**Product**
An air-operated double diaphragm pump that delivers liquid at a higher pressure than its air supply.

**Who needs it, and why**
- Paint shops that feed spray guns and circulate coatings and adhesives.
- Spray areas have compressed air but allow no electric drive.

**What it must do**
- Deliver at least 15 bar from 6 bar air, at any point of its stroke.
- Pass 40 L/min with an open outlet.
- Draw liquid up 4 m from dry.
- Run on air from 1 to 6 bar.
- Stall when the gun shuts and restart by itself when it opens, wherever it stopped.
- Hold the highest pressure it can make itself. Users fit no relief valve.

**Liquids and surroundings**
- Pigmented, solvent-borne paints with ketones and esters, which must stay out of the air side in normal running.
- 5 to 55 °C, damp air, flammable vapour: an earth connection is needed.

**Fit**
- Existing stands: four M8 bolts on 94 x 188 mm.
- Liquid hoses: G 3/4 female ports, both at one end of the pump.
- Air hose: G 1/2 female, with a hand shut-off on the pump.
- At most 300 mm wide, 260 mm long and 280 mm high, shut-off and transport caps included.
- At most 17 kg, so that one person can place it.

**Service**
- A fitter changes the wearing parts on the liquid side with hand tools, without opening the air motor.

**Business**
- 1,000 a year.
- Middle price: life and safety come first, but cost counts.
- The maker is a machine shop that buys in its castings. Tooling must be simple enough to pay back at this volume, and assembly is by hand at a bench.

---

## What the brief asks of the pump

Fifteen bar from 6 bar air needs a pressure ratio of 2.5 at the worst point of the stroke, before friction. I aim for 3 there. The ratio will be higher elsewhere, so the liquid side must hold more than 20 bar.

## Design decisions

**1. One booster piston between the diaphragms.** A plain pair of diaphragms gives only 6 bar. An air piston on their common rod adds force.
- The piston runs in a 130 mm bore on a 15.9 mm rod: 13,075 mm² of working area, or 7.85 kN at 6 bar.
- With a diaphragm of about 82 mm effective diameter (5,280 mm²), the ratio is about 3.4 at mid-stroke. It falls from about 4 to about 3 as the diaphragm's fold rolls outward.
- Two smaller pistons would share the load. But a second cylinder adds 34 mm of room and a 6.5 mm wall, which makes the pump 274 mm long against the 260 allowed.

**2. A stroke of 12.5 mm.** Two diaphragms sweep about 2 x 5,280 x 12.5 = 132 cm³ a cycle, so 40 L/min takes about 300 cycles a minute. The piston has 16 mm between its rubber buffers, which leaves 1.75 mm for overrun at each end.

**3. Diaphragms that roll.** A flat cloth between the 71 mm backing disc and the 94 mm chamber spans 11.5 mm. Moved 8 mm sideways it would have to grow to 14 mm, or 22%, which cloth can't do. So the diaphragm has a fold that hangs toward the air, where the liquid presses it.
- PTFE film faces the paint, polyamide cloth carries the load, and NBR bonds them.
- The disc takes the piston's 7.85 kN, so it is hardened 42CrMo4.
- At speed, air can exceed liquid by an estimated 5.5 bar. A steel insert then holds the diaphragm back with 0.55 MPa x 5,280 mm² = 2.9 kN.
- The rim is 4.3 mm thick in a 3.5 mm seat. That squeeze has to keep paint inside the bead, and is too small once the rubber has taken a set.

**4. Covers that contain the stall pressure.** Both covers are one casting in stainless 316, turned over for the far end.
- At an estimated 23 bar, the liquid pushes on the 94 mm chamber with 16 kN. Six M8 screws at 18 Nm clamp with roughly 11 kN each. Fatigue of the 5 mm cast walls has still to be worked out.
- The screws stand clear of the two 50 mm valve bosses, at uneven angles.
- Dowels level the two covers, so that each manifold closes on both.

**5. Check valves as loose stacks.** Each cover bore takes a seat, a 19 mm ball, a light spring and a cage, shut in by the manifold. Four M6 screws open two valves. The ball lifts 5 mm, so the gap round it is no tighter than the seat's 133 mm² bore. The light springs favour dry suction.

**6. A changeover that mustn't rest halfway.** If the rod moved the main air slide directly, the pump could stop with every port shut.
- The rod instead pushes a small fork. Past its crest, sprung snap elements throw the fork the rest of its 4 mm, and it carries a pilot slide.
- Pilot air then drives a 22 mm spool through 10 mm. At 1 bar it has 380 mm² x 0.1 MPa = 38 N.
- The acetal spool has 0.2 mm of play in its bore. From 20 to 55 °C it grows by about 0.08 mm.
- Both slides run on hardened 420 stainless. Ceramic would last longer but costs more at this volume.

**7. Air ways without hoses.** The valve block sits in a pocket under the centre body. Straight 7 mm drillings (38 mm²) lead to the four air rooms. Channels milled in the base plate join them; each has 5.5 x 9 mm open under a thin intermediate plate.

**8. A frame for a stand.** A 3 mm stainless sheet with four legs carries 9 mm holes on 94 x 188 mm. An M4 screw in the base plate takes the earth wire.

**9. Piped exhausts.** A split diaphragm lets paint into the air motor. Through a silencer and an open vent it would reach the spray area.
- So the exhaust leaves by a G 3/8 pipe up through the shroud, and the pilot valve's vent by a G 1/8 pipe to the left. The vent's tapped boss lies clear of the tower and 1 mm below the spring cover.
- Where the pump is installed, earthed hoses lead from both pipes to an earthed catch pot, vented outdoors away from people and anything that could light the vapour.
- Back pressure costs flow and spool force, so the 40 L/min and the run at 1 bar have to be tested with the hoses on.

## Making 1,000 a year

- **Covers, manifolds, centre body:** sand cast, then machined. They need 1 degree of draft and stock on the faces. The body is A356 aluminium; an 8 mm rib along its top ties the end flanges together.
- **Cylinder liner:** turned aluminium, honed and hard anodised, bonded into the body. The piston's seals need its hard, smooth bore.
- **Side plate, base plate, valve block:** milled from aluminium plate, with round inside corners and channels open to one face.
- **Rods, piston, discs, inserts, bushes, seats, cages, spool, end caps:** turned from bar, with thread reliefs and lead-ins for seals.
- **Fork, snap elements, slides:** milled plastic, since injection moulds wouldn't pay back.
- **Port plates:** milled, hardened, ground and lapped.
- **Diaphragms and air seals:** compression moulded in simple tools; the spring covers' gaskets are cut from sheet.
- **Shroud, mounting plate, intermediate plate, spring covers:** laser cut, and bent where needed.
- **Bought:** balls, O-rings, lip seals, screws, dowels, exhaust and vent pipes, nipple, air ball valve and caps. O-rings that touch paint are FEPM of the ETP type, for the ketones and esters.

## Order at the bench

1. Bond the liner into the body; press in the dowel and the bushes with their O-rings.
2. Screw the two rods together through the piston, with a key in each outer end. Slide the unit in and close the side plate.
3. From below, fit the fork, its spring and the pilot slide. From the sides, fit the snap elements, springs and covers.
4. Push in the pilot plate and the built valve block. Close the base plate over its seals.
5. Fit the shroud and earth screw. Screw in the exhaust and vent pipes through the shroud, then fit the mounting plate, nipple and air valve.
6. Screw in the diaphragms with their backing discs, and bolt on the covers.
7. Load the check valves, bolt on the manifolds, test, and cap the ports and pipes.

## Check against the brief

| Target | Verdict |
|---|---|
| 15 bar from 6 bar | Met by calculation: about 18 bar at the stroke's weak end, before friction, which would have to reach 1.9 kN (0.3 MPa x 6,440 mm²) to bring it down to 15 |
| 40 L/min | To be tested; estimate 45 to 53 without the exhaust hose |
| 4 m dry lift | To be tested; estimate 4.7 m |
| 1 to 6 bar air | To be tested at 1 bar: the spool has 38 N against an estimated 34 N of worst friction, and each 0.1 bar of back pressure in the vent's hose takes 3.8 N away. If the hose loses that much, the spool needs a larger diameter |
| Stall and restart | To be tested; the snap action leaves the fork no middle rest, but the spool, whose slide shuts both air ports halfway, relies on pilot air beating friction |
| Holds its own pressure | Missed: 23 bar at stall, against an estimated 25 bar for a rim that has taken a set. That is too close for flammable paint: the rim must be thicker, so that even then it holds the manifolds' 30 bar. Tests must give the thickness, and it will use up more of the cover screws' clamping force |
| Paint and solvents, kept from the air side | Materials chosen for them; sealing to be tested |
| 5 to 55 °C, damp | To be tested |
| Earth | Connection met; continuity to be tested |
| Stand and ports | Met: 94 x 188 mm; two G 3/4 at one end, one G 1/2 |
| Hand shut-off | Met: quarter-turn lever |
| 300 x 260 x 280 mm | Met: 261 x 233.5 x 251 mm |
| 17 kg | Met: 15.1 kg |
| Liquid-side service | Met: manifolds and covers come off, though the suction manifold's screws are reached from below, so the pump may have to leave its stand; one diaphragm unscrews by hand against the other, then a key in the bared rod end holds the rod for the second |
| 1,000 a year, simple tooling | Processes chosen for it; payback isn't shown until patterns and moulds are priced |
| Middle price, life first | Not costed: parts and assembly must be priced before release. Life of diaphragms and seals is unknown until endurance runs give it |

Weak spots that stay open:
- Each manifold has only 1.4 mm between the port's tapping hole and two screw seats. Every manifold is proved at 30 bar, but pulsing pressure needs its own test; if the wall cracks, the port must move further out along the pump, since the screw seats have only 1.25 mm of metal outside them.
- The centre body works at an estimated 0.84 of its fatigue limit, so it needs an endurance test.
- The check valves seat metal on metal, and pigment will wear them sooner than soft seats. If trials with paint show too short a life, the seat must get a soft ring.
- The shroud slides off only after a cover and both pipes are removed. Noise isn't worked out.

One weak spot I don't accept: the diaphragm's thin rim, which the model below still has. I hold back its release until the rim is thicker and tested, and the pump has run with both exhaust hoses on.

design.py (build123d, millimetres) builds the pieces and their assembly, and ends with product, the parts list, where each made piece names the folder of its shop programs. Its other words: bodies: what moves as one, the first standing still; joins: how the copies of a body hold; joints: a tree, each at 0 in the pose drawn; holds_by: the pair that keeps a setting, or hand, or load; stops: copies that meet at the end of a range; followers: pushed along until they touch; springs: their two ends; order: each copy with the way it comes from, and how far; show: about six seconds of the product at work; pushed: stays until it is moved on; slings: cloth or cord fast to two bodies; bends: pressed aside as the other moves; yearly: how many are made in a year; spec: the ratings, loads, sizes and flows of such a product. Part 1 of 2:

FILE: design.py
"""Air-operated double diaphragm pump, 3.5:1. Its rod lies along y; the air valve points to +x."""
from functools import cache
from math import cos, radians, sin, sqrt, tan

from build123d import *


X, Y, Z = Vector(1, 0, 0), Vector(0, 1, 0), Vector(0, 0, 1)
UP, DOWN = (Align.CENTER, Align.CENTER, Align.MIN), (Align.CENTER, Align.CENTER, Align.MAX)


def polar(r, degrees):
    return r * cos(radians(degrees)), r * sin(radians(degrees))


# Threads: major diameter, pitch, tapping drill
M4, M6, M8, M10 = (4, 0.7, 3.3), (6, 1, 5), (8, 1.25, 6.8), (10, 1.5, 8.5)
G18, G38, G12, G34 = (9.728, 0.907, 8.8), (16.662, 1.337, 15.25), (20.955, 1.814, 19), (26.441, 1.814, 24.5)  # ISO 228 pipe threads
RUN_OUT = 2  # pitches drilled past a thread
M6_SEAT, M8_SEAT = (6.6, 10.5, 6.5), (9, 14, 8.5)  # clearance hole, counterbore, its depth for a socket head
M4_HOLE, EDGE, THREAD_LEAD = 4.5, 0.5, 1  # clearance hole; chamfers on turned edges and on the start of a thread
DRAFT, STOCK, CAST_WALL, CAST_R = 1, 2, 5, 2  # of the sand castings
RUBBER, SQUEEZED, GASKET_W, REBATE = 2, 1.6, 3, 3.7  # gaskets and seals, free and fitted; width of a cut gasket and of its rebate
SEAL_W, SEAL_GROOVE, RIB = 1.5, 2.5, 1  # a moulded seal, its groove, and the wall between groove and air way
LEAD_ANGLE, SEAL_LEAD, PORT_RING, PORT_RING_BORE = 30, 1, (11, 1.1), 8  # lead-ins for seals; seat for O-ring 8 x 1.5
DOWEL_D, DOWEL_L, DOWEL_SEAT, DOWEL_SLIP, DOWEL_DEEP = 5, 12, 4.98, 5.1, 7  # ISO 2338 pins and their reamed holes, tight and slip

# Main sizes. Heights count from the rod's axis
AXIS_HEIGHT = 134
FACE, HALF_HEIGHT = 62, 85  # the covers' joint faces (y) and their top and bottom
RIGHT, LEFT, RIGHT_CORNER, LEFT_CORNER, CORNER_R = 97.5, -85, 40, 27.5, 18
STROKE, LOST_MOTION = 16, 12.5  # between the buffers, and between the pilot's trips

# Cover
COVER_T, COVER_EDGE, BLEND = 12, 3, 2.5
DOME_R, DOME_FLAT, DOME_H = 50, 35, 18
BOSS_W, BOSS_H, BOSS_EDGE, END_CROWN = 50, 48, 4, 2.5
BOSS_ROWS = [(15, 10.5, 13.5), (24, 14.5, 24.5), (33, 18, 33), (42, 20.8, 39.3), (51, 22.9, 43.7), (60, 24.3, 46.5), (69, 25.1, 47.8), (78, 25.3, 48), (90, 25.3, 48)]  # from the axis, half width, height
COVER_SCREWS = [polar(71, a) for a in (5, 60, 135, 180, 225, 300)]
COVER_THREAD = 18
COVER_DOWELS = [(24, -68), (24, 68)]  # they level the two covers under the manifolds
CHAMBER_D, CHAMBER_DEEP, CHAMBER_LIP = 90, 16, 5  # air room
WET_D, WET_DEEP, WET_LIP, WET_CORNER, ROOF_D, ROOF_Z = 94, 8, 3, 2, 76, DOME_H - CAST_WALL  # liquid chamber
BEAD_CIRCLE, BEAD_D, BEAD_Z, BEAD_GROOVE_W, BEAD_GROOVE_DEEP, RIM_SEAT_D, RIM_SEAT_DEEP = 110, 6, -1, 7, 3, 119, 3.5
VALVE_OUT, VALVE_D, VALVE_DEEP = 23, 32, 31  # check valve bores, from the joint face
THROAT_D, THROAT_DEEP, DUCT_OUT, DUCT_D, DUCT_DEEP = 24, 35, 19, 18, 50
MOUTH_AT, MOUTH_D, MOUTH_DEEP = 38, 16, 21  # where a duct meets the chamber
FACE_RING_D, FACE_RING_DEEP = 38.6, 2  # for O-ring 33 x 2.5

# Manifolds. Heights count from the joint face
MANIFOLD_END, MANIFOLD_EDGE, CROWN, DROOP, DROOP_FROM = FACE + BOSS_H, 1, 7, 10, 77
DELIVERY_H, DELIVERY_RELIEF, SUCTION_H = 32, 4, 44
SUCTION_RELIEF = 20.5  # left as cast, it stays clear of the mounting plate, so that the joint faces close
PORT_D, PORT_SUNK, PORT_END, PORT_BLEND, PORT_CORE = 31, 15.8, -122.5, 1, 20
PORT_THREAD, PORT_RUN_OUT = 16.5, 1.5  # takes the 16 long G 3/4 stud end of ISO 1179-2; pitches drilled past it
RISER_D = 25
BOLT_X, BOLT_Y, BOLT_SUNK, BOLT_THREAD = 18.5, 101, 17, 12
BOLTS = [(i * BOLT_X, j * BOLT_Y) for i in (-1, 1) for j in (-1, 1)]
PLUG_FLANGE, PLUG_DEEP = 1, 8

# Check valves
BALL_D, LIFT = 19, 5
PLUG_IN_D, SEAT_H, SEAT_BORE, SEAT_CONE = VALVE_D - 0.1, 8, 13, 5
SEAT_KEY_D, SEAT_KEY_H = 21, 2  # upside down, this spigot meets the cage's legs and the manifold won't close
BALL_Z = SEAT_H - SEAT_CONE - SEAT_BORE / 2 + BALL_D / 2 * sqrt(2)  # seated, above the seat's underside
CAGE_H, CAGE_DISC, CAGE_GUIDE, CAGE_POCKET, CAGE_FLOOR, CAGE_SLOT = VALVE_DEEP - SEAT_H, 7, 19.6, 16.4, 2.5, 10
CAGE_STOP = BALL_Z - SEAT_H + LIFT + sqrt(BALL_D**2 - CAGE_POCKET**2) / 2
CAGE_HOLES, CAGE_HOLE_D = [polar(7.5, a) for a in range(0, 360, 90)], 8
VALVE_GROOVE, VALVE_GROOVE_AT = (28.8, 2.7), 4.2  # root and width, for O-ring 28 x 2
BALL_SPRING_D, BALL_SPRING_WIRE, BALL_SPRING_FREE = 16, 0.9, 14
BALL_SPRING_Z = BALL_Z + sqrt(BALL_D**2 - (BALL_SPRING_D - 2 * BALL_SPRING_WIRE) ** 2) / 2
BALL_SPRING_L = VALVE_DEEP - CAGE_FLOOR - BALL_SPRING_Z

# Diaphragm, rod and piston
HUB_BACK, FILM_T, PLY_T, DIAPHRAGM_R, PLY_R = -2, 0.5, 0.5, 57.5, 56.5
DISH_R, DISH_RIM, SHOULDER, SHOULDER_R, FOLD = 25, 28, (33, 0.5), 5.5, (40.5, -7.4)  # the fold hangs toward the air, as the liquid presses it
BACK = [(0, HUB_BACK), (DISH_R, HUB_BACK), (DISH_RIM, SHOULDER[1]), SHOULDER, FOLD, (47.5, -0.2), (DIAPHRAGM_R, -0.2)], [1.5, 1.5, SHOULDER_R, 7, SHOULDER_R]  # corners, radii
FRONT = [(0, RIM_SEAT_DEEP), (34, RIM_SEAT_DEEP), (FOLD[0], -3.3), (47, RIM_SEAT_DEEP), (DIAPHRAGM_R, RIM_SEAT_DEEP)], [8.5, 4, 8.5]
RIM_SQUEEZE = 0.8  # the rim, of 70 Shore A, is this much thicker than its seat: it seals the liquid inside the bead
INSERT_D, INSERT_T, INSERT_EDGE, INSERT_BOSS = 48, 3.5, 1, 20
STUD_L, STUD_SHANK, STUD_FILLET, STUD_RELIEF = 21, 6, 2, (6.2, 3)
INSERT_HOLES, INSERT_HOLE_D = [polar(17, a) for a in range(0, 360, 60)], 8
DISC_D, DISC_T, DISC_FLAT, DISC_TAPER, DISC_HOLE = 71, 5, 24, 3, 8.2
ROD_D, ROD_END, ROD_THREAD, ROD_LEAD = 15.9, FACE + HUB_BACK - DISC_T, 18, 1.5
SOCKET_AF, SOCKET_DEEP, SOCKET_PILOT, WAIST_D = 8, 5, (8.2, 6), 10  # for an 8 mm hexagon key in each rod's outer end
BUSH_D, BUSH_TIGHT, BUSH_BORE, BUSH_L, BUSH_GROOVE, BUSH_GROOVE_AT = 24, 0.06, 16, 11, (19.3, 2.6), 2.6  # for O-ring 16 x 2
BUSH_FLANGE, BUSH_SEAT = 27, (28, 1.5)
BORE, BORE_FLOOR, BORE_LEAD = 130, 3, 1.5
LINER_SEAT, LINER_PLAY, LINER_Y, LINER_STEP = 134, 0.05, 4.5, 131  # it is bonded in, between a step and the side plate
PISTON_D, PISTON_T, PISTON_HOLE, PISTON_RECESS = 129.5, 16, 12, 2
LIP_ROOT, LIP_H, LIP_GROOVE_W, LIP_AT = 120, 4, 4.5, 3.75
BUFFER_D, BUFFER_HOLE, BUFFER_T, BUFFER_LIP = 77, 50, 3, 0.6
WEB_T, PISTON_SPAN = PISTON_T - 2 * PISTON_RECESS, PISTON_T + 2 * (BUFFER_T - PISTON_RECESS)
PISTON_Y = BORE_FLOOR + (STROKE + PISTON_SPAN) / 2
PILOT_ROD_L, PLATE_ROD_L = ROD_END + PISTON_Y - WEB_T / 2, ROD_END - PISTON_Y - WEB_T / 2
NECK_D, NECK_L, NECK_GROOVE, TAIL_L, TAIL_RELIEF, TAIL_THREAD = PISTON_HOLE - 0.05, WEB_T + 2.5, (9.6, 2), 28, (7.8, 3), 17.5
REGISTER = NECK_L - WEB_T + 0.5  # the plate rod's neck centres the pilot rod

# Centre body and side plate
JOINT, FLANGE, FOOT_X, FOOT_TOP, HOUSING_X, HOUSING_LEFT, HOUSING_TOP = 47, 12, 60, -63, 66, 46.5, -33
TOWER_X, TOWER_TOP, PAD_X, PAD_W, PAD_H, BARREL_D, DRUM_D, END_WALL = 27, 26, 28, 26, 48, 144, 102, 6.5
TIE_T, TIE_TOP, TOWER_R = 8, 80, 4  # the rib that ties the two flanges together; the fillet between tower and drum
SPIGOT_Y, SPIGOT_D, SPIGOT_GROOVE = BORE_FLOOR + STROKE + PISTON_SPAN, BORE - 0.1, (126, 3.15)  # for O-ring 125 x 2.5
PLATE_SCREWS = [polar(75, s * a) for a in (35, 108, 158) for s in (1, -1)]
PLATE_DOWEL, LINER_L = (87, JOINT, 0), JOINT - LINER_Y  # the dowel keeps the two undersides flush
INLET_X, INLET_Y, INLET_Z, INLET_BOSS, INLET_THREAD = RIGHT + 0.5, -49.5, -25, 25, 14  # the boss stands proud, so that the nipple's hexagon turns clear of the cover
AIR_D, MAIN_D, EXHAUST_D = 7, 10, 8  # drillings to the air rooms, for the supply and for the exhaust
SUPPLY, EXHAUST, FEED_X, FEED_W = (48, INLET_Y), (51, -18), 7.5, 12
PIPE_AT, PIPE_SEAT_D, PIPE_SEAT_Z, PIPE_THREAD = (53.5, EXHAUST[1]), 22, HOUSING_TOP - 3, 13
EXHAUST_PIPE, VENT_PIPE = (G38, 17.2, 12.6, 10, 140), (G18, 10.2, 6.2, 7, 43)  # thread, outside, bore, length of each thread, length outside the body
ROOM_Y, TO_CHAMBER_Z, TO_FLOOR_Y, TO_FLOOR_Z, TO_SPIGOT_Z = 53.5, -38, 2.5, -48, -50

# Pilot valve
VALVE_Y, THROW = -22, 4
FORK_T, FORK_W, FORK_RIDGE, FORK_TOP, FORK_FOOT, FORK_GAP, FORK_SOCKET, FORK_SOCKET_DEEP = 8, 15, 4, 12, -33.5, 10.4, 5, 12
FORK_ROOM, FORK_ROOM_TOP, CREST = 25, 13, FORK_W / 2 + FORK_RIDGE
WAIST_AT, WAIST_L = ROD_END + VALVE_Y, FORK_T + LOST_MOTION
WINDOW_W, WINDOW_H, SNAP_L, SNAP_PLAY, SNAP_HOLE, SNAP_HOLE_DEEP, SNAP_HOLE_AT = 12, 24, 14.5, 0.2, 7.5, 9, 6
SNAP_X = CREST - THROW / 2
SNAP_SPRING_X = SNAP_X + SNAP_L - SNAP_HOLE_DEEP
SNAP_SPRING_D, SNAP_SPRING_WIRE, SNAP_SPRING_FREE, SNAP_SPRING_L = 7, 0.9, 18, PAD_X - SNAP_SPRING_X
LID_W, LID_H, LID_T, LID_R, LID_THREAD = 24, 46, 3, 5, 8.5
LID_SCREWS = [(i * 7, j * 18) for i in (-1, 1) for j in (-1, 1)]
PILOT_ROOM_L, PILOT_ROOM_H, PILOT_PLAY, POCKET_R = 30, 8, 0.2, 6.5
SHOE, SHOE_H, HOLLOW, HOLLOW_H, PILOT_H, NEST, NEST_Z = (10, 10, 1.5), 1.5, (7.2, 6, 1.6), 2, 7.5, (25, FORK_T + 0.2, 3.2), 4
PILOT_PORTS, PILOT_PORT_D, PILOT_FEED, PILOT_FEED_D = [(2.3, -THROW), (-2.3, 0), (2.3, THROW)], 1.5, (12, -7), 5
SIGNAL_X, SIGNAL_Y, SIGNAL_W, SIGNAL_DEEP, SIGNAL_HOLE = 30, -6.3, 1.5, 3, 2
VENT, VENT_PORT, VENT_D = (-32, 0), 3, 6.5
VENT_X, VENT_Z, VENT_BOSS, VENT_THREAD, VENT_BORE = 58, -32, 19, 8, 5  # the vent's outlet, to the left below the spring cover
SIGNALS = [[PILOT_PORTS[0], (0, SIGNAL_Y), (-SIGNAL_X, SIGNAL_Y)], [PILOT_PORTS[2], (SIGNAL_X, THROW)], [PILOT_PORTS[1], VENT]]

# Main valve, with heights from the body's underside
BLOCK_L, BLOCK_W, BLOCK_H, BLOCK_PLAY, STACK_PLAY, PLATE_T, SPOOL_Z, SHIFT = 84, 32, 42.5, 0.2, 0.1, 4, 23.5, 10
POCKET_H, PILOT_GROOVE_DEEP = BLOCK_H + STACK_PLAY + PLATE_T, SQUEEZED - STACK_PLAY
PILOT_Z, PILOT_ROOM = POCKET_H - HALF_HEIGHT, (PILOT_ROOM_L, BLOCK_W + BLOCK_PLAY)
WINGS = (PILOT_ROOM_L - PILOT_PLAY, PILOT_ROOM[1] - THROW, POCKET_R)  # of the pilot slide: their long flats keep it from wedging
SLIDE_SPRING_D, SLIDE_SPRING_WIRE, SLIDE_SPRING_FREE, SLIDE_SPRING_Z = 4.6, 0.5, 16, PILOT_Z + NEST_Z
SLIDE_SPRING_L = FORK_FOOT + FORK_SOCKET_DEEP - SLIDE_SPRING_Z
CHEST, CHEST_H, CHEST_R, PORT_PLATE, PORT_PLAY, SLOT_W, SLOT_L = (35.6, 22.4), 36, 4.2, (44, 26), 0.5, 5, 16
SLIDE, SLIDE_H, SLIDE_R, SLIDE_HOLLOW, SLIDE_HOLLOW_H = (2 * SHIFT + SLOT_W, 22), 15, 4.5, (SHIFT + SLOT_W, SLOT_L, 2.6), 10
CAP_SEAT, CAP_D, CAP_L, CAP_BORE, CAP_FLOOR, CAP_CHAMFER, CAP_LEAD, BLOCK_BORE = 28, 27.9, 22.5, 22, 4.5, 0.7, 2.5, 22.25
CAP_BOSS_D, CAP_BOSS_H = 18, 1.5  # bears on the flat of the pocket's end, clear of its round corners
CAP_GROOVE, CAP_GROOVES_AT, CAP_WAIST, CAP_WAIST_AT, CAP_HOLE_AT = (25.6, 2), (3.8, 19.8), (26, 12), 11.6, 6.7  # for O-rings 25 x 1.5
SPOOL_L, SPOOL_D, SPOOL_NECK, SPOOL_HEAD, SPOOL_NOSE, COLLAR_T, COLLAR_GAP = BLOCK_L - 2 * CAP_FLOOR - SHIFT, 21.8, 8, 9, 2, 2, SLIDE[0] + 0.2
SPOOL_ROOT, SPOOL_LIP_H, SPOOL_GROOVE_W, SPOOL_GROOVE_AT = 16, 3.5, 4, SPOOL_L / 2 - 5
SPOOL_RELIEF = SPOOL_L / 2 - SPOOL_HEAD - COLLAR_GAP / 2 - COLLAR_T
SPOOL_END = [(SPOOL_ROOT, SPOOL_GROOVE_W, SPOOL_GROOVE_AT), (SPOOL_ROOT, SPOOL_RELIEF, (SPOOL_L - SPOOL_RELIEF) / 2 - SPOOL_HEAD)]
SPOOL_GROOVES = [*SPOOL_END, (SPOOL_NECK, COLLAR_GAP, 0), *[(d, width, -z) for d, width, z in SPOOL_END[::-1]]]

# Base plate: air in the channel at -x drives the rod to -y, air in the one at +x to +y; the third is the exhaust
BASE_T, BASE_R = 15, 1
SHIM_T, CHANNEL_W, CHANNEL_DEEP = 1.5, SHIFT - SEAL_GROOVE - 2 * RIB, 10.5
BASE_SCREWS, BASE_THREAD = [(54, 0), (52.5, -32), (-26, -49), (-52.5, VALVE_Y), (-26, 14), (26, 14)], 14  # close round the valve pocket
FOOT_SCREWS = [(-38, 54.5), (38, 54.5)]  # into the side plate, beside its two ports
NOTCH, NOTCH_W = [[BASE_SCREWS[0], (FOOT_X + 1, 0)]], 14
MOUNT_SCREWS = [(i * 50, j * 47) for i in (-1, 1) for j in (-1, 1)]
NEAR_ROOM, PISTON_FAR, PISTON_NEAR, FAR_ROOM = (-SHIFT, -ROOM_Y), (-SHIFT, ROOM_Y), (SHIFT, TO_FLOOR_Y), (SHIFT, ROOM_Y)
BODY_DRILLINGS = [((0, VALVE_Y), FORK_ROOM, FORK_ROOM_TOP), (SUPPLY, MAIN_D, INLET_Z), (EXHAUST, EXHAUST_D, PIPE_SEAT_Z - PIPE_THREAD),
                  (NEAR_ROOM, AIR_D, TO_CHAMBER_Z), (PISTON_NEAR, AIR_D, TO_FLOOR_Z), ((VENT[0], VALVE_Y + VENT[1]), VENT_D, HOUSING_TOP + 3)]  # from below: place, diameter, top
FEEDS = [([SUPPLY, (FEED_X, INLET_Y)], 10), ([(FEED_X, INLET_Y), (FEED_X, VALVE_Y - BLOCK_W / 2 + FEED_W / 2)], 32)]  # supply grooves and their depths
SLOT_END = (SLOT_L - SLOT_W) / 2
CHANNELS = [[NEAR_ROOM, PISTON_FAR], [(SHIFT, VALVE_Y - SLOT_END), FAR_ROOM],
            [(0, VALVE_Y + SLOT_END), (0, -37.5), (20, -37.5), (39.5, EXHAUST[1]), EXHAUST]]
SHIM_EDGE, SHIM_NARROW, SHIM_WIDE, SHIM_STEP, SHIM_PLAY = 60.5, 18, 47, 0, 0.3
BASE_POCKETS, BASE_POCKET_W, BASE_POCKET_R, BASE_POCKET_DEEP = [(-31, -17.5, 43), (-31, 34.5, 23), (31, 34.5, 23)], 26, 6.5, 10  # x, y, length; they lighten it
EARTH_Y, M4_THREAD = 16, 8

# Sheet pieces
MOUNT_T, MOUNT_W, MOUNT_TOP, KNEE_X, LEG_ANGLE, LEG_W, TOE_X, TOE_R, CUT_X = 3, 123, AXIS_HEIGHT - HALF_HEIGHT - BASE_T, 65.5, 65, 29, 107, 5, 55
MOUNT_WINDOW = (84, 100)
FOOT_HOLES, FOOT_HOLE_D = [(i * 94, j * 47) for i in (-1, 1) for j in (-1, 1)], 9
SHROUD_T, SHROUD_W, SHROUD_TOP, SHROUD_TAB, SHROUD_HEM, SHROUD_SCREW_Y, SHROUD_SCREW_Z, WINDOW_GAP = 0.8, 123.4, 88, -67, -84, 39.5, -76, 2
SHROUD_PATH = [(FOOT_X + SHROUD_T, SHROUD_HEM), (FOOT_X + SHROUD_T, SHROUD_TAB), (RIGHT, RIGHT_CORNER - HALF_HEIGHT), (RIGHT, HALF_HEIGHT - RIGHT_CORNER),
               (RIGHT - RIGHT_CORNER - SHROUD_TOP + HALF_HEIGHT, SHROUD_TOP), (LEFT + LEFT_CORNER + SHROUD_TOP - HALF_HEIGHT, SHROUD_TOP),
               (LEFT, HALF_HEIGHT - LEFT_CORNER), (LEFT, -53), (-FOOT_X - SHROUD_T, SHROUD_TAB), (-FOOT_X - SHROUD_T, SHROUD_HEM)]
SHROUD_RADII = [2, *[CORNER_R] * 6, 2]
SHROUD_SCREWS = [(i * FOOT_X, j * SHROUD_SCREW_Y, SHROUD_SCREW_Z) for i in (-1, 1) for j in (-1, 1)]

# Air valve and nipple
NIPPLE_HEX, NIPPLE_AF, NIPPLE_THREAD, TAP_D, TAP_L, TAP_BALL_AT, TAP_BORE, TAP_THREAD = 6, 24, 11, 26, 50, 22.5, 10, 13
LEVER_W, LEVER_L, LEVER_Z, LEVER_T, STEM_TOP = 15, 26, 21, 9.5, 17


def seat_at(way, point):
    return Location(Plane(origin=point, z_dir=way))


def facing(way, points):
    """Places on a face that looks that way."""
    return Locations(*[seat_at(way, p) for p in points])


def across(y):
    """The plane square to the rod at y; its sketches are in x and z, and it extrudes toward -y."""
    return Plane.XZ.offset(-y)


def bore(d, deep):
    Cylinder(d / 2, deep, align=DOWN, mode=Mode.SUBTRACT)


def tapped(thread, deep, run_out=RUN_OUT):
    bore(thread[0], deep)
    bore(thread[2], deep + run_out * thread[1])


def counterbored(seat, through):
    bore(seat[0], through)
    bore(seat[1], seat[2])


def lead_in(d, deep):
    Cone(d / 2, d / 2 + deep * tan(radians(LEAD_ANGLE)), deep, align=DOWN, mode=Mode.SUBTRACT)


def tube(outer, inner, z0, z1):
    with BuildPart() as piece:
        with BuildSketch(Plane.XY.offset(z0)):
            Circle(outer / 2)
            Circle(inner / 2, mode=Mode.SUBTRACT)
        extrude(amount=z1 - z0)
    return piece.part


def slab(length, width, radius, height):
    with BuildPart() as block:
        with BuildSketch():
            RectangleRounded(length, width, radius)
        extrude(amount=height)
    return block.part

def groove(root, width, z):
    """A groove round the outside of a turned piece, centred on z."""
    add(tube(root + 20, root, z - width / 2, z + width / 2), mode=Mode.SUBTRACT)


def rims(piece, d, *heights):
    return [e for e in piece.edges().filter_by(GeomType.CIRCLE)
            if abs(e.radius - d / 2) < 1e-3 and any(abs(e.arc_center.Z - z) < 1e-3 for z in heights)]


def track(paths, width):
    """Round-ended channels along the paths."""
    with BuildSketch() as sketch:
        for path in paths:
            for a, b in zip(path, path[1:]):
                SlotCenterPoint(((a[0] + b[0]) / 2, (a[1] + b[1]) / 2), b, width)
    return sketch.sketch


def band(outline, width=SEAL_GROOVE):
    """A seal's groove round each opening of outline(0), with a wall on both sides, or a narrower band in its middle."""
    with BuildSketch() as sketch:
        add(outline(RIB + (SEAL_GROOVE + width) / 2))
        add(outline(RIB + (SEAL_GROOVE - width) / 2), mode=Mode.SUBTRACT)
    return sketch.sketch


def moulded_seal(outline):
    with BuildPart() as seal:
        extrude(band(outline, SEAL_W), amount=RUBBER, dir=Z)
    return seal.part

def wedge(y0, y1, z0, z1, reach, radius=0, sides=2):
    """A block of a casting that is parted at x = 0, drafted toward +x or both ways."""
    with BuildPart() as block:
        with BuildSketch(), Locations(((y0 + y1) / 2, (z0 + z1) / 2)):
            RectangleRounded(y1 - y0, z1 - z0, radius) if radius else Rectangle(y1 - y0, z1 - z0)
        extrude(amount=reach, taper=DRAFT)
        if sides == 2:
            mirror(about=Plane.XY)
    return Plane.YZ * block.part


def lipped(d, deep, lip, mouth, top=0):
    """A round room under z = 0, with a round lip at the depth top for a diaphragm to roll on, and a wider mouth."""
    with BuildPart() as room:
        Cylinder(d / 2, deep, align=DOWN)
        with Locations((0, 0, -top)):
            Cylinder(mouth / 2, top + 1, align=UP)
        fillet(rims(room, d, -top), lip)
    return room.part


def air_room():
    """Behind a diaphragm: the room, the groove for the bead and the seat of the rod bush's flange."""
    add(lipped(CHAMBER_D, CHAMBER_DEEP, CHAMBER_LIP, BEAD_CIRCLE), mode=Mode.SUBTRACT)
    add(tube(BEAD_CIRCLE + BEAD_GROOVE_W, BEAD_CIRCLE - BEAD_GROOVE_W, -BEAD_GROOVE_DEEP, 0), mode=Mode.SUBTRACT)
    bore(BUSH_SEAT[0], CHAMBER_DEEP + BUSH_SEAT[1])


# ---------------------------------------------------------------- liquid side

def valve_boss():
    """Runs out along +y, and sinks and narrows toward the middle of the dome."""
    with BuildPart() as boss:
        for y, half, high in BOSS_ROWS:
            with BuildSketch(across(y)) as section:
                with BuildLine():
                    side, shoulder = half - (high - COVER_T) * tan(radians(DRAFT)), high - END_CROWN * (2 * half / BOSS_W) ** 2
                    foot = half + (COVER_T - 4) * tan(radians(DRAFT))
                    ThreePointArc((-side, shoulder), (0, high), (side, shoulder))
                    Polyline((side, shoulder), (foot, 4), (-foot, 4), (-side, shoulder))
                make_face()
                fillet(section.vertices().sort_by(Axis.Y)[-2:], BOSS_EDGE)
        loft()
    return boss.part


def cover_outline():
    half = [(RIGHT, HALF_HEIGHT - RIGHT_CORNER), (RIGHT - RIGHT_CORNER, HALF_HEIGHT), (LEFT + LEFT_CORNER, HALF_HEIGHT), (LEFT, HALF_HEIGHT - LEFT_CORNER)]
    with BuildSketch() as outline:
        Polygon(*half, *[(x, -y) for x, y in half[::-1]], align=None)
        fillet(outline.vertices(), CORNER_R)
    return outline.sketch


@cache
def cover_core():
    """The liquid chamber, and the hollows in the back between the screws."""
    with BuildPart() as core:
        with BuildSketch(Plane.XY.offset(-STOCK)) as hollows:
            add(offset(cover_outline(), -CAST_WALL, mode=Mode.PRIVATE))
            Circle(RIM_SEAT_D / 2 + CAST_WALL - 1, mode=Mode.SUBTRACT)
            with Locations((2, 0)):
                Rectangle(BOSS_W + 8, 2 * HALF_HEIGHT, mode=Mode.SUBTRACT)
            with Locations(*COVER_SCREWS):
                Circle(M8_SEAT[1] / 2 + CAST_WALL, mode=Mode.SUBTRACT)
            add([Face(face.outer_wire().offset_2d(-3.5).offset_2d(3.5)) for face in hollows.faces()], mode=Mode.REPLACE)
        extrude(amount=STOCK + COVER_T - CAST_WALL - 0.2, taper=2 * DRAFT)
        fillet(core.edges().group_by(Axis.Z)[-1], CAST_R)
        with BuildSketch(Plane.XZ) as chamber:
            with BuildLine():
                wall, roof = (WET_D / 2 - STOCK, WET_DEEP - STOCK / 2), (ROOF_D / 2, ROOF_Z - STOCK)  # with stock on both, and on the slope between them
                Polyline(wall, (wall[0] + 0.5, -STOCK), (0, -STOCK), (0, roof[1]), roof, close=True)
            make_face()
            fillet([v for v in chamber.vertices() if v.X == wall[0]], CAST_WALL)
        revolve(axis=Axis.Z)
    return core.part


@cache
def cover_casting():
    with BuildPart() as casting:
        with BuildSketch(Plane.XZ) as dome:
            with BuildLine():
                Polyline((DOME_R, COVER_T), (RIGHT, COVER_T), (RIGHT, -STOCK), (0, -STOCK), (0, DOME_H), (DOME_FLAT, DOME_H))
                TangentArc((DOME_FLAT, DOME_H), (DOME_R, COVER_T), tangent=(1, 0))
            make_face()
            fillet([v for v in dome.vertices() if v.X == DOME_R], 4)
        revolve(axis=Axis.Z)
        with PolarLocations(0, 2):
            add(valve_boss())
        fillet([e for e in casting.edges(Select.NEW) if abs(e.center().Y) < BOSS_ROWS[-1][0] - 1], BLEND)
        with BuildSketch(Plane.XY.offset(-STOCK)):  # the bosses end in stock for the manifolds' faces
            RectangleRounded(BOSS_W + 7, 2 * (HALF_HEIGHT + STOCK + 1), 1.5)
            Circle(DOME_R + 6)
        extrude(amount=BOSS_H + 2 * STOCK, taper=DRAFT, mode=Mode.INTERSECT)
        with BuildSketch(Plane.XY.offset(-STOCK)):
            add(cover_outline())
        plate = extrude(amount=COVER_T + STOCK, taper=DRAFT, mode=Mode.PRIVATE)
        add(plate.fillet(COVER_EDGE, plate.edges().group_by(Axis.Z)[-1]))
    return casting.part


def make_cover():
    with BuildPart() as cover:
        add(cover_casting())
        add(cover_core(), mode=Mode.SUBTRACT)
        Box(3 * RIGHT, 2 * HALF_HEIGHT, 2 * BOSS_H, align=UP, mode=Mode.INTERSECT)
        with facing(-Z, [(0, 0, 0)]):
            add(lipped(WET_D, WET_DEEP, WET_LIP, RIM_SEAT_D, RIM_SEAT_DEEP), mode=Mode.SUBTRACT)
        with facing(-Z, [(0, 0, WET_DEEP)]):  # the roof slopes, clear of the fold when the air blows it forward
            Cone(ROOF_D / 2, WET_D / 2, ROOF_Z - WET_DEEP, align=DOWN, mode=Mode.SUBTRACT)
        fillet(rims(cover, WET_D, WET_DEEP), WET_CORNER)
        with facing(-Z, [(x, y, 0) for x, y in COVER_DOWELS]):
            bore(DOWEL_SLIP, DOWEL_DEEP)
        with facing(Z, [(x, y, COVER_T) for x, y in COVER_SCREWS]):
            counterbored(M8_SEAT, COVER_T)
        for s in (1, -1):
            with facing(s * Y, [(0, s * HALF_HEIGHT, VALVE_OUT)]):
                bore(FACE_RING_D, FACE_RING_DEEP)
                bore(VALVE_D, VALVE_DEEP)
                lead_in(VALVE_D, FACE_RING_DEEP + SEAL_LEAD)
                bore(THROAT_D, THROAT_DEEP)
            with facing(s * Y, [(0, s * HALF_HEIGHT, DUCT_OUT)]):
                bore(DUCT_D, DUCT_DEEP)
            with facing(-Z, [(0, s * MOUTH_AT, 0)]):
                bore(MOUTH_D, MOUTH_DEEP)
            with facing(s * Y, [(i * BOLT_X, s * HALF_HEIGHT, BOLT_Y - FACE) for i in (-1, 1)]):
                tapped(M6, BOLT_THREAD)
    return cover.part


def manifold_casting(height, relief):
    def section(y):
        sunk = (max(y - DROOP_FROM, 0) / (MANIFOLD_END - DROOP_FROM)) ** 2
        shoulder, half = height - CROWN - sunk * DROOP / 2, BOSS_W / 2 + 0.5
        with BuildSketch(across(y)) as sketch:
            with BuildLine():
                ThreePointArc((-half, shoulder), (0, height - sunk * DROOP), (half, shoulder))
                Polyline((half, shoulder), (half, -STOCK), (0, -STOCK - 0.6), (-half, -STOCK), (-half, shoulder))
            make_face()
        return sketch.sketch

    with BuildPart() as casting:
        loft([section(y) for y in range(DROOP_FROM, MANIFOLD_END + 9, 9)])
        extrude(section(DROOP_FROM), amount=DROOP_FROM + MANIFOLD_END + 1, dir=-Y)
        with BuildSketch(Plane.XY.offset(-2 * STOCK)) as plan:
            with BuildLine():
                corner = MANIFOLD_END - END_CROWN
                ThreePointArc((-BOSS_W / 2, corner), (0, MANIFOLD_END), (BOSS_W / 2, corner))
                Line((BOSS_W / 2, corner), (BOSS_W / 2, 0))
                Line((-BOSS_W / 2, corner), (-BOSS_W / 2, 0))
                mirror(about=Plane.XZ)
            make_face()
            fillet([v for v in plan.vertices() if abs(v.Y) > 1], BOSS_EDGE)
        extrude(amount=height + 3 * STOCK, mode=Mode.INTERSECT)
        fillet([e for e in casting.edges() if e.center().Y < -BOLT_Y and e.center().Z > height - CROWN - 1], MANIFOLD_EDGE)
        with PolarLocations(BOSS_W, 2):  # clear of the shroud or the base, drafted toward both sides
            add(wedge(-FACE - 2, FACE + 2, -20, relief + 0.5, BOSS_W, 4, 1), rotation=(0, 0, 180), mode=Mode.SUBTRACT)
        with facing(-Y, [(0, PORT_END - STOCK, height - PORT_SUNK)]):
            Cylinder(PORT_D / 2, 18, align=DOWN)
        fillet(casting.edges(Select.NEW), PORT_BLEND)
    return casting.part


def manifold_core(height, relief, beyond=0):
    """The passage from the port to both check valves."""
    valve, wall, half = FACE + VALVE_OUT, CAST_WALL + 0.5, BOSS_W / 2 - CAST_WALL - 0.5
    with BuildPart() as core:
        with BuildSketch(across(valve + 5)) as section:
            with BuildLine():
                crown = ThreePointArc((-half, height - wall - 4.8), (0, height - wall), (half, height - wall - 4.8))
                Polyline(crown @ 1, (half, relief + wall + 0.4), (0, relief + wall), (-half, relief + wall + 0.4), crown @ 0)
            make_face()
            fillet([v for v in section.vertices() if v.X], 3)
        extrude(amount=2 * valve + 10)
        fillet(core.faces().filter_by(Axis.Y).edges(), CAST_R)
        with facing(Z, [(0, s * valve, height - PORT_SUNK + 4) for s in (1, -1)]):
            Cylinder(RISER_D / 2, height - PORT_SUNK + 4 + beyond, align=DOWN)
        if relief > 2 * wall:  # the tall ends are hollowed too
            with BuildSketch(Plane.XY.offset(wall)), Locations((0, valve - 3), (0, 3 - valve)):
                RectangleRounded(2 * half - 1, RISER_D + 1.5, 8)
            extrude(amount=relief + 4)
        with facing(Y, [(0, -valve, height - PORT_SUNK)]):
            Cylinder(PORT_CORE / 2, -PORT_END - valve + beyond, align=DOWN)
    return core.part


def manifold(height, relief):
    with BuildPart() as piece:
        add(manifold_casting(height, relief))
        add(manifold_core(height, relief), mode=Mode.SUBTRACT)
        split(bisect_by=Plane.XY)
        split(bisect_by=across(PORT_END), keep=Keep.BOTTOM)
        with facing(-Y, [(0, PORT_END, height - PORT_SUNK)]):  # G 3/4
            tapped(G34, PORT_THREAD, PORT_RUN_OUT)
        with facing(Z, [(x, y, height) for x, y in BOLTS]):
            counterbored((*M6_SEAT[:2], BOLT_SUNK), height)
    return piece.part


def make_delivery_manifold():
    return manifold(DELIVERY_H, DELIVERY_RELIEF)


def make_suction_manifold():
    return manifold(SUCTION_H, SUCTION_RELIEF)


def make_valve_seat():
    with BuildPart() as seat:  # a metal cone, without a soft ring in it
        Cylinder(PLUG_IN_D / 2, SEAT_H, align=UP)
        chamfer(seat.edges().filter_by(GeomType.CIRCLE), EDGE)
        Cylinder(SEAT_KEY_D / 2, SEAT_KEY_H, align=DOWN)
        with Locations((0, 0, SEAT_H)):
            bore(SEAT_BORE, SEAT_H + SEAT_KEY_H)
            Cone(SEAT_BORE / 2, SEAT_BORE / 2 + SEAT_CONE, SEAT_CONE, align=DOWN, mode=Mode.SUBTRACT)
        groove(*VALVE_GROOVE, VALVE_GROOVE_AT)
    return seat.part


def make_ball_cage():
    with BuildPart() as cage:
        Cylinder(PLUG_IN_D / 2, CAGE_H, align=UP)
        chamfer(cage.edges().filter_by(GeomType.CIRCLE), EDGE)
        groove(*VALVE_GROOVE, CAGE_H - VALVE_GROOVE_AT)
        with facing(-Z, [(0, 0, 0)]):
            bore(CAGE_GUIDE, CAGE_STOP)
            bore(CAGE_POCKET, CAGE_H - CAGE_FLOOR)
        with PolarLocations(0, 2, angular_range=180):  # two crossing slots leave the four legs
            Box(2 * VALVE_D, CAGE_SLOT, CAGE_H - CAGE_DISC, align=UP, mode=Mode.SUBTRACT)
        with facing(Z, [(x, y, CAGE_H) for x, y in CAGE_HOLES]):
            bore(CAGE_HOLE_D, CAGE_DISC)
    return cage.part


def below(corners, radii, lift=0):
    """The area, in r and z, under one of the diaphragm's lines."""
    with BuildSketch() as area:
        with BuildLine():
            line = FilletPolyline(*[(r, z + lift) for r, z in corners], radius=radii)
            Polyline(line @ 1, (DIAPHRAGM_R, -CHAMBER_DEEP), (0, -CHAMBER_DEEP), line @ 0)
        make_face()
    return area.sketch


def make_diaphragm_face():
    """PTFE film, etched on its back: all that the liquid touches."""
    with BuildPart() as film:
        with BuildSketch(Plane.XZ):
            add(below(*FRONT))
            add(below(*FRONT, -FILM_T), mode=Mode.SUBTRACT)
        revolve(axis=Axis.Z)
    return film.part


def make_diaphragm_ply():
    """Rubberised polyamide cloth, which carries the pressure. It runs from behind the insert's flange into the bead."""
    with BuildPart() as ply:
        with BuildSketch(Plane.XZ):
            add(below(*BACK, PLY_T))
            add(below(*BACK), mode=Mode.SUBTRACT)
        revolve(axis=Axis.Z)
        add(tube(2 * PLY_R, INSERT_BOSS, -CHAMBER_DEEP, CHAMBER_DEEP), mode=Mode.INTERSECT)
    return ply.part


def diaphragm_outside():
    with BuildPart() as whole:
        with BuildSketch(Plane.XZ):
            add(below(*FRONT))
            add(below(*BACK), mode=Mode.SUBTRACT)
            with Locations((BEAD_CIRCLE / 2, BEAD_Z)):
                Circle(BEAD_D / 2)
            with Locations((WET_D / 2, -RIM_SQUEEZE)):  # a heel behind the ply, from the fold to the bead
                Rectangle((BEAD_CIRCLE - WET_D) / 2, RIM_SQUEEZE, align=Align.MIN)
        revolve(axis=Axis.Z)
    return whole.part


def make_diaphragm():
    """The rubber between face and ply; it runs through the insert's holes."""
    with BuildPart() as rubber:
        add(diaphragm_outside())
        for inlay in (make_diaphragm_face(), make_diaphragm_ply(), Pos(0, 0, HUB_BACK) * make_diaphragm_insert()):
            add(inlay, mode=Mode.SUBTRACT)
    return rubber.part


def make_diaphragm_insert():
    """It holds the diaphragm back against the air; the ply bends round its flange's rear edge."""
    with BuildPart() as insert:
        Cylinder(M8[0] / 2, STUD_L, align=DOWN)
        chamfer(rims(insert, M8[0], -STUD_L), THREAD_LEAD)
        groove(*STUD_RELIEF, -STUD_SHANK - STUD_RELIEF[1] / 2)
        Cylinder(INSERT_BOSS / 2, PLY_T, align=UP)
        fillet(rims(insert, M8[0], 0), STUD_FILLET)
        with BuildSketch(Plane.XY.offset(PLY_T)):
            Circle(INSERT_D / 2)
            with Locations(*INSERT_HOLES):
                Circle(INSERT_HOLE_D / 2, mode=Mode.SUBTRACT)
        extrude(amount=INSERT_T)
        fillet(rims(insert, INSERT_D, PLY_T), INSERT_EDGE)
    return insert.part


def make_backing_disc():
    """Its front is the diaphragm's back."""
    back = HUB_BACK - DISC_T
    with BuildPart() as disc:
        with BuildSketch(Plane.XZ):
            Polygon((DISC_HOLE / 2, back), (DISC_FLAT / 2, back), (DISC_D / 2, back + DISC_TAPER), (DISC_D / 2, DISC_T), (DISC_HOLE / 2, DISC_T), align=None)
            add(below(*BACK), mode=Mode.INTERSECT)
        revolve(axis=Axis.Z)
        chamfer(rims(disc, DISC_HOLE, HUB_BACK), STUD_FILLET)
    return disc.part


# ---------------------------------------------------------------- air motor

def body_outline(bottom):
    """In x and z: flats that back the shroud, a roof for draft and the foot below."""
    with BuildSketch() as outline:
        Polygon((FOOT_X, bottom), (FOOT_X, -60), (95, -39), (95, 24), (35, 84.3), (0, HALF_HEIGHT), (-35, 84.3),
                (-83, 36), (-83, -36), (-FOOT_X, -60), (-FOOT_X, bottom), align=None)
        fillet([v for v in outline.vertices() if v.Y > bottom + 1 and v.X], 11)
    return outline.sketch


@cache
def body_casting():
    near, far, under, top = -FACE - 2 * STOCK, JOINT + 2 * STOCK, -HALF_HEIGHT - 1.5 * STOCK, HALF_HEIGHT + 5

    def drum(d, y0, y1):
        with BuildPart() as block:
            add(wedge(y0, y1, under, top, RIGHT))
            Cylinder(d / 2, 3 * FACE, rotation=(90, 0, 180), mode=Mode.INTERSECT)
        return block.part

    with BuildPart() as casting:
        add(wedge(near, FLANGE - FACE, under, top, RIGHT))
        # on the near flange: the drum behind the diaphragm, the pilot's tower, the cylinder, the far flange and the rib
        for block, r in ((drum(DRUM_D, -FACE, CHAMBER_DEEP + END_WALL - FACE), CAST_R), (wedge(-ROOM_Y, 10, HOUSING_TOP - 3, TOWER_TOP, TOWER_X, 4), TOWER_R),
                         (drum(BARREL_D, BORE_FLOOR - END_WALL - 0.5, JOINT), CAST_R), (wedge(JOINT - FLANGE, far, under, top, RIGHT), CAST_R),
                         (wedge(-ROOM_Y, JOINT, 0, TIE_TOP, TIE_T / 2), CAST_R)):
            add(block)
            fillet([e for e in casting.edges(Select.NEW) if e.is_interior], r)
        add(wedge(near, far, under, FOOT_TOP, FOOT_X))  # the foot and the valve housing, without fillets
        add(wedge(near, 0, under, HOUSING_TOP, HOUSING_LEFT))
        add(wedge(near, 0, under, HOUSING_TOP, HOUSING_X, sides=1))
        with BuildSketch(across(FACE)):
            add(body_outline(under - 1))
        extrude(amount=3 * FACE, mode=Mode.INTERSECT)
        add(wedge(near, INLET_Y + INLET_BOSS / 2 + 1.7, INLET_Z - INLET_BOSS / 2 - 2, INLET_Z + INLET_BOSS / 2 + 2, INLET_X + STOCK, sides=1))
        add(wedge(VALVE_Y - PAD_W / 2, VALVE_Y + PAD_W / 2, -PAD_H / 2, PAD_H / 2, PAD_X + STOCK, 6))
        half = VENT_BOSS / 2
        add(Rot(0, 0, 180) * wedge(-VALVE_Y - half, -VALVE_Y + half, VENT_Z - half, VENT_Z + half, VENT_X + STOCK, 4, 1))
    return casting.part


def chest_outline(grow):
    """The valve pocket, the supply groove and the two air ways beside them."""
    with BuildSketch() as outline:
        with Locations((0, VALVE_Y)):
            RectangleRounded(BLOCK_L + BLOCK_PLAY + 2 * grow, BLOCK_W + BLOCK_PLAY + 2 * grow, POCKET_R + grow)
        add(track([path for path, _ in FEEDS], FEED_W + 2 * grow))
        with Locations((FEED_X, INLET_Y)):  # no seal between the groove and the pocket
            Rectangle((BLOCK_L + BLOCK_PLAY) / 2 + grow - FEED_X, VALVE_Y - INLET_Y, align=Align.MIN)
        for point, d in ((EXHAUST, EXHAUST_D), (PISTON_NEAR, AIR_D)):
            with Locations(point):
                Circle(d / 2 + grow)
    return outline.sketch


def window_outline(grow):
    with BuildSketch() as outline:
        SlotOverall(WINDOW_H + 2 * grow, WINDOW_W + 2 * grow, rotation=90)
    return outline.sketch

def make_centre_body():
    under = -HALF_HEIGHT
    with BuildPart() as body:
        add(body_casting())
        with Locations((INLET_X, -FACE, under)):
            Box(2 * RIGHT, FACE + JOINT, 3 * HALF_HEIGHT, align=(Align.MAX, Align.MIN, Align.MIN), mode=Mode.INTERSECT)
        with facing(Y, [(0, JOINT, 0)]):
            bore(LINER_SEAT, LINER_L)
            bore(LINER_STEP, JOINT - BORE_FLOOR)
            bore(BUSH_SEAT[0], JOINT - BORE_FLOOR + BUSH_SEAT[1])
            bore(BUSH_D, JOINT + FACE)
        with Locations(seat_at(Y, PLATE_DOWEL), *[seat_at(-Y, (x, -FACE, z)) for x, z in COVER_DOWELS]):
            bore(DOWEL_SEAT, DOWEL_DEEP)
        with facing(Y, [(x, JOINT, z) for x, z in PLATE_SCREWS]):
            tapped(M8, COVER_THREAD)
        with facing(-Y, [(0, -FACE, 0)]):
            air_room()
        with facing(-Y, [(x, -FACE, z) for x, z in COVER_SCREWS]):
            tapped(M8, COVER_THREAD)
        # from below: the valve block's pocket, the pilot slide's and the fork's rooms, the supply groove
        with Locations((0, VALVE_Y, under)):
            add(slab(BLOCK_L + BLOCK_PLAY, BLOCK_W + BLOCK_PLAY, POCKET_R, POCKET_H), mode=Mode.SUBTRACT)
            add(slab(*PILOT_ROOM, POCKET_R, POCKET_H + PILOT_ROOM_H), mode=Mode.SUBTRACT)
        for path, deep in FEEDS:
            with BuildSketch(Plane.XY.offset(under)):
                add(track([path], FEED_W))
            extrude(amount=deep, mode=Mode.SUBTRACT)
        for point, d, top in BODY_DRILLINGS:
            with facing(-Z, [(*point, under)]):
                bore(d, top - under)
        with BuildSketch(Plane.XY.offset(under)):
            add(band(chest_outline))
        extrude(amount=SQUEEZED, mode=Mode.SUBTRACT)
        with facing(-Z, [(*NEAR_ROOM, under)]):
            bore(*PORT_RING)
        with facing(-Z, [(x, y, under) for x, y in BASE_SCREWS]):
            tapped(M6, BASE_THREAD)
        with facing(Z, [(*PIPE_AT, PIPE_SEAT_Z)]):  # G 3/8
            Cylinder(PIPE_SEAT_D / 2, 5, align=UP, mode=Mode.SUBTRACT)
            tapped(G38, PIPE_THREAD)
        with facing(-X, [(-VENT_X, VALVE_Y, VENT_Z)]):  # G 1/8, and the drilling that meets the vent
            Box(VENT_BOSS + 2, VENT_BOSS + 2, 2 * STOCK, align=UP, mode=Mode.SUBTRACT)
            tapped(G18, VENT_THREAD)
            bore(VENT_BORE, VENT_X + VENT[0])
        with facing(X, [(INLET_X, INLET_Y, INLET_Z)]):  # G 1/2
            tapped(G12, INLET_THREAD)
            bore(MAIN_D, INLET_X - SUPPLY[0] + MAIN_D / 2)
        with BuildSketch(Plane.YZ), Locations((VALVE_Y, 0)):
            add(window_outline(0))
        extrude(amount=PAD_X, both=True, mode=Mode.SUBTRACT)
        for s in (1, -1):
            with Locations((s * ((PAD_X + VENT_X) / 2 + STOCK), VALVE_Y, 0)):  # the cutter's way in also levels the vent's boss
                Box(VENT_X - PAD_X + 2 * STOCK, PAD_W, PAD_H, mode=Mode.SUBTRACT)
            with BuildSketch(Plane.YZ.offset(s * PAD_X)), Locations((VALVE_Y, 0)):
                add(window_outline(REBATE))
            extrude(amount=-s * SQUEEZED, mode=Mode.SUBTRACT)
            with facing(s * X, [(s * PAD_X, VALVE_Y + y, z) for y, z in LID_SCREWS]):
                tapped(M4, LID_THREAD)
            with facing(s * X, [p for p in SHROUD_SCREWS if s * p[0] > 0]):
                tapped(M4, M4_THREAD)
    return body.part


def make_chest_gasket():
    return moulded_seal(chest_outline)


def make_cylinder_liner():
    with BuildPart() as liner:
        add(tube(LINER_SEAT - LINER_PLAY, BORE, 0, LINER_L))
        chamfer(rims(liner, LINER_SEAT - LINER_PLAY, 0), EDGE)
        with Locations((0, 0, LINER_L)):
            lead_in(BORE, BORE_LEAD)
    return liner.part


def make_side_plate():
    with BuildPart() as plate:
        with BuildSketch(across(FACE)):
            add(body_outline(-HALF_HEIGHT))
        extrude(amount=FACE - JOINT)
        with facing(-Y, [(0, JOINT, 0)]):
            long = JOINT - SPIGOT_Y
            Cylinder(SPIGOT_D / 2, long, align=UP)
            groove(*SPIGOT_GROOVE, long / 2)
        with facing(Y, [(0, FACE, 0)]):
            air_room()
            bore(BUSH_D, FACE - SPIGOT_Y)
        with facing(Y, [(x, FACE, z) for x, z in PLATE_SCREWS]):
            counterbored(M8_SEAT, FACE - JOINT)
        with facing(Y, [(x, FACE, -z) for x, z in COVER_SCREWS]):
            bore(M8[0], FACE - JOINT)
        for point, top in ((FAR_ROOM, TO_CHAMBER_Z), (PISTON_FAR, TO_SPIGOT_Z)):
            with facing(-Z, [(*point, -HALF_HEIGHT)]):
                bore(AIR_D, HALF_HEIGHT + top)
                bore(*PORT_RING)
        with facing(-Y, [(PISTON_FAR[0], SPIGOT_Y, TO_SPIGOT_Z - 3)]):
            bore(AIR_D, ROOM_Y - SPIGOT_Y)
        with facing(Y, [(x, FACE, z) for x, z in COVER_DOWELS]):
            bore(DOWEL_SEAT, DOWEL_DEEP)
        with facing(-Y, [PLATE_DOWEL]):
            bore(DOWEL_SLIP, DOWEL_DEEP)
        with facing(-Z, [(x, y, -HALF_HEIGHT) for x, y in FOOT_SCREWS]):
            tapped(M6, BASE_THREAD)
    return plate.part


def make_rod_bush():
    with BuildPart() as bush:
        add(tube(BUSH_D + BUSH_TIGHT, BUSH_BORE, 0, BUSH_L))
        add(tube(BUSH_FLANGE, BUSH_BORE, 0, BUSH_SEAT[1]))
        chamfer(rims(bush, BUSH_BORE, 0, BUSH_L) + rims(bush, BUSH_D + BUSH_TIGHT, BUSH_L) + rims(bush, BUSH_FLANGE, 0), EDGE)
        root, width = BUSH_GROOVE
        with Locations((0, 0, BUSH_GROOVE_AT)):
            Cylinder(root / 2, width, mode=Mode.SUBTRACT)
    return bush.part


def rod(length):
    """From the diaphragm's end at z = 0, with a lead-in for the O-rings. Keys in the two sockets tighten the rods
    on the piston, to 20 Nm; one holds them while the opposite diaphragm is screwed in or out."""
    with BuildPart() as piece:
        Cone(ROD_D / 2 - EDGE, ROD_D / 2, ROD_LEAD, align=UP)
        with Locations((0, 0, length)):
            Cylinder(ROD_D / 2, length - ROD_LEAD, align=DOWN)
        with facing(-Z, [(0, 0, 0)]):
            tapped(M8, ROD_THREAD)
            bore(*SOCKET_PILOT)
        with BuildSketch():
            RegularPolygon(SOCKET_AF / 2, 6, major_radius=False)
        extrude(amount=SOCKET_DEEP, mode=Mode.SUBTRACT)
    return piece.part


def make_pilot_rod():
    with BuildPart() as piece:
        add(rod(PILOT_ROD_L))
        groove(WAIST_D, WAIST_L, WAIST_AT)
        chamfer(rims(piece, ROD_D, WAIST_AT - WAIST_L / 2, WAIST_AT + WAIST_L / 2), EDGE)
        with Locations((0, 0, PILOT_ROD_L)):
            tapped(M10, TAIL_THREAD)
            bore(PISTON_HOLE, REGISTER)
    return piece.part


def make_plate_rod():
    with BuildPart() as piece:
        add(rod(PLATE_ROD_L))
        with Locations((0, 0, PLATE_ROD_L)):
            Cylinder(NECK_D / 2, NECK_L, align=UP)
            Cylinder(M10[0] / 2, TAIL_L, align=UP)
        chamfer(rims(piece, M10[0], PLATE_ROD_L + TAIL_L), THREAD_LEAD)
        groove(*NECK_GROOVE, PLATE_ROD_L + WEB_T / 2)
        groove(*TAIL_RELIEF, PLATE_ROD_L + NECK_L + TAIL_RELIEF[1] / 2)
    return piece.part


def make_piston():
    with BuildPart() as piston:
        add(tube(PISTON_D, PISTON_HOLE, -PISTON_T / 2, PISTON_T / 2))
        for s in (1, -1):
            groove(LIP_ROOT, LIP_GROOVE_W, s * LIP_AT)
            with facing(s * Z, [(0, 0, s * PISTON_T / 2)]):  # an undercut lip keeps the buffer ring
                Cone(BUFFER_D / 2, BUFFER_D / 2 - BUFFER_LIP, PISTON_RECESS, align=DOWN, mode=Mode.SUBTRACT)
        chamfer(rims(piston, PISTON_D, -PISTON_T / 2, PISTON_T / 2) + rims(piston, PISTON_HOLE, -WEB_T / 2, WEB_T / 2), EDGE)
    return piston.part


def make_buffer_ring():
    return tube(BUFFER_D, BUFFER_HOLE, 0, BUFFER_T)


# ---------------------------------------------------------------- pilot valve

def make_fork():
    with BuildPart() as fork:
        with BuildSketch(Plane.XY.offset(FORK_FOOT)):
            Polygon(*[(s * x, s * y) for s in (1, -1) for x, y in ((FORK_W / 2, -FORK_T / 2), (CREST, 0), (FORK_W / 2, FORK_T / 2))], align=None)
        extrude(amount=FORK_TOP - FORK_FOOT)
        with BuildSketch(Plane.XZ):
            SlotCenterPoint((0, FORK_TOP), (0, 0), FORK_GAP)
        extrude(amount=FORK_T, both=True, mode=Mode.SUBTRACT)
        with facing(-Z, [(0, 0, FORK_FOOT)]):
            bore(FORK_SOCKET, FORK_SOCKET_DEEP)
    return fork.part


def make_snap_element():
    """Its face is z = 0; the fork's ridge rests in one or the other of two vees."""
    with BuildPart() as snap:
        with BuildSketch():
            SlotOverall(WINDOW_H - SNAP_PLAY, WINDOW_W - SNAP_PLAY)
        extrude(amount=SNAP_L)
        with BuildSketch(Plane.YZ), Locations((THROW / 2, 0), (-THROW / 2, 0)):
            RegularPolygon(THROW / 2, 4)
        extrude(amount=WINDOW_H, both=True, mode=Mode.SUBTRACT)
        with Locations((SNAP_HOLE_AT, 0, SNAP_L), (-SNAP_HOLE_AT, 0, SNAP_L)):
            bore(SNAP_HOLE, SNAP_HOLE_DEEP)
    return snap.part


def make_spring_cover():
    with BuildPart() as lid:
        add(slab(LID_W, LID_H, LID_R, LID_T))
        with Locations(*LID_SCREWS):
            Hole(M4_HOLE / 2)
    return lid.part


def make_spring_cover_gasket():
    with BuildPart() as gasket:
        with BuildSketch():
            add(window_outline(GASKET_W))
            add(window_outline(0), mode=Mode.SUBTRACT)
        extrude(amount=RUBBER)
    return gasket.part


def make_pilot_slide():
    with BuildPart() as slide:
        add(slab(*SHOE, SHOE_H))
        with Locations((0, 0, SHOE_H)):  # wings, which guide and stop it
            add(slab(*WINGS, PILOT_H - SHOE_H))
        with Locations((0, 0, NEST_Z)):  # takes the fork's foot
            add(slab(*NEST, PILOT_H), mode=Mode.SUBTRACT)
        add(slab(*HOLLOW, HOLLOW_H), mode=Mode.SUBTRACT)
    return slide.part


def make_pilot_plate():
    with BuildPart() as plate:
        add(slab(BLOCK_L, BLOCK_W, POCKET_R, PLATE_T))
        for points, d in ((PILOT_PORTS, PILOT_PORT_D), ([PILOT_FEED], PILOT_FEED_D), ([VENT], VENT_PORT)):
            with facing(Z, [(*p, PLATE_T) for p in points]):
                bore(d, PLATE_T)
        with Locations((*VENT, PLATE_T)):  # supply air presses this O-ring inward, onto the groove's inner wall
            add(tube(PORT_RING_BORE + 2 * SEAL_GROOVE, PORT_RING_BORE, -PORT_RING[1], 0), mode=Mode.SUBTRACT)
    return plate.part


def signal_outline(grow):
    return track(SIGNALS, SIGNAL_W + 2 * grow)
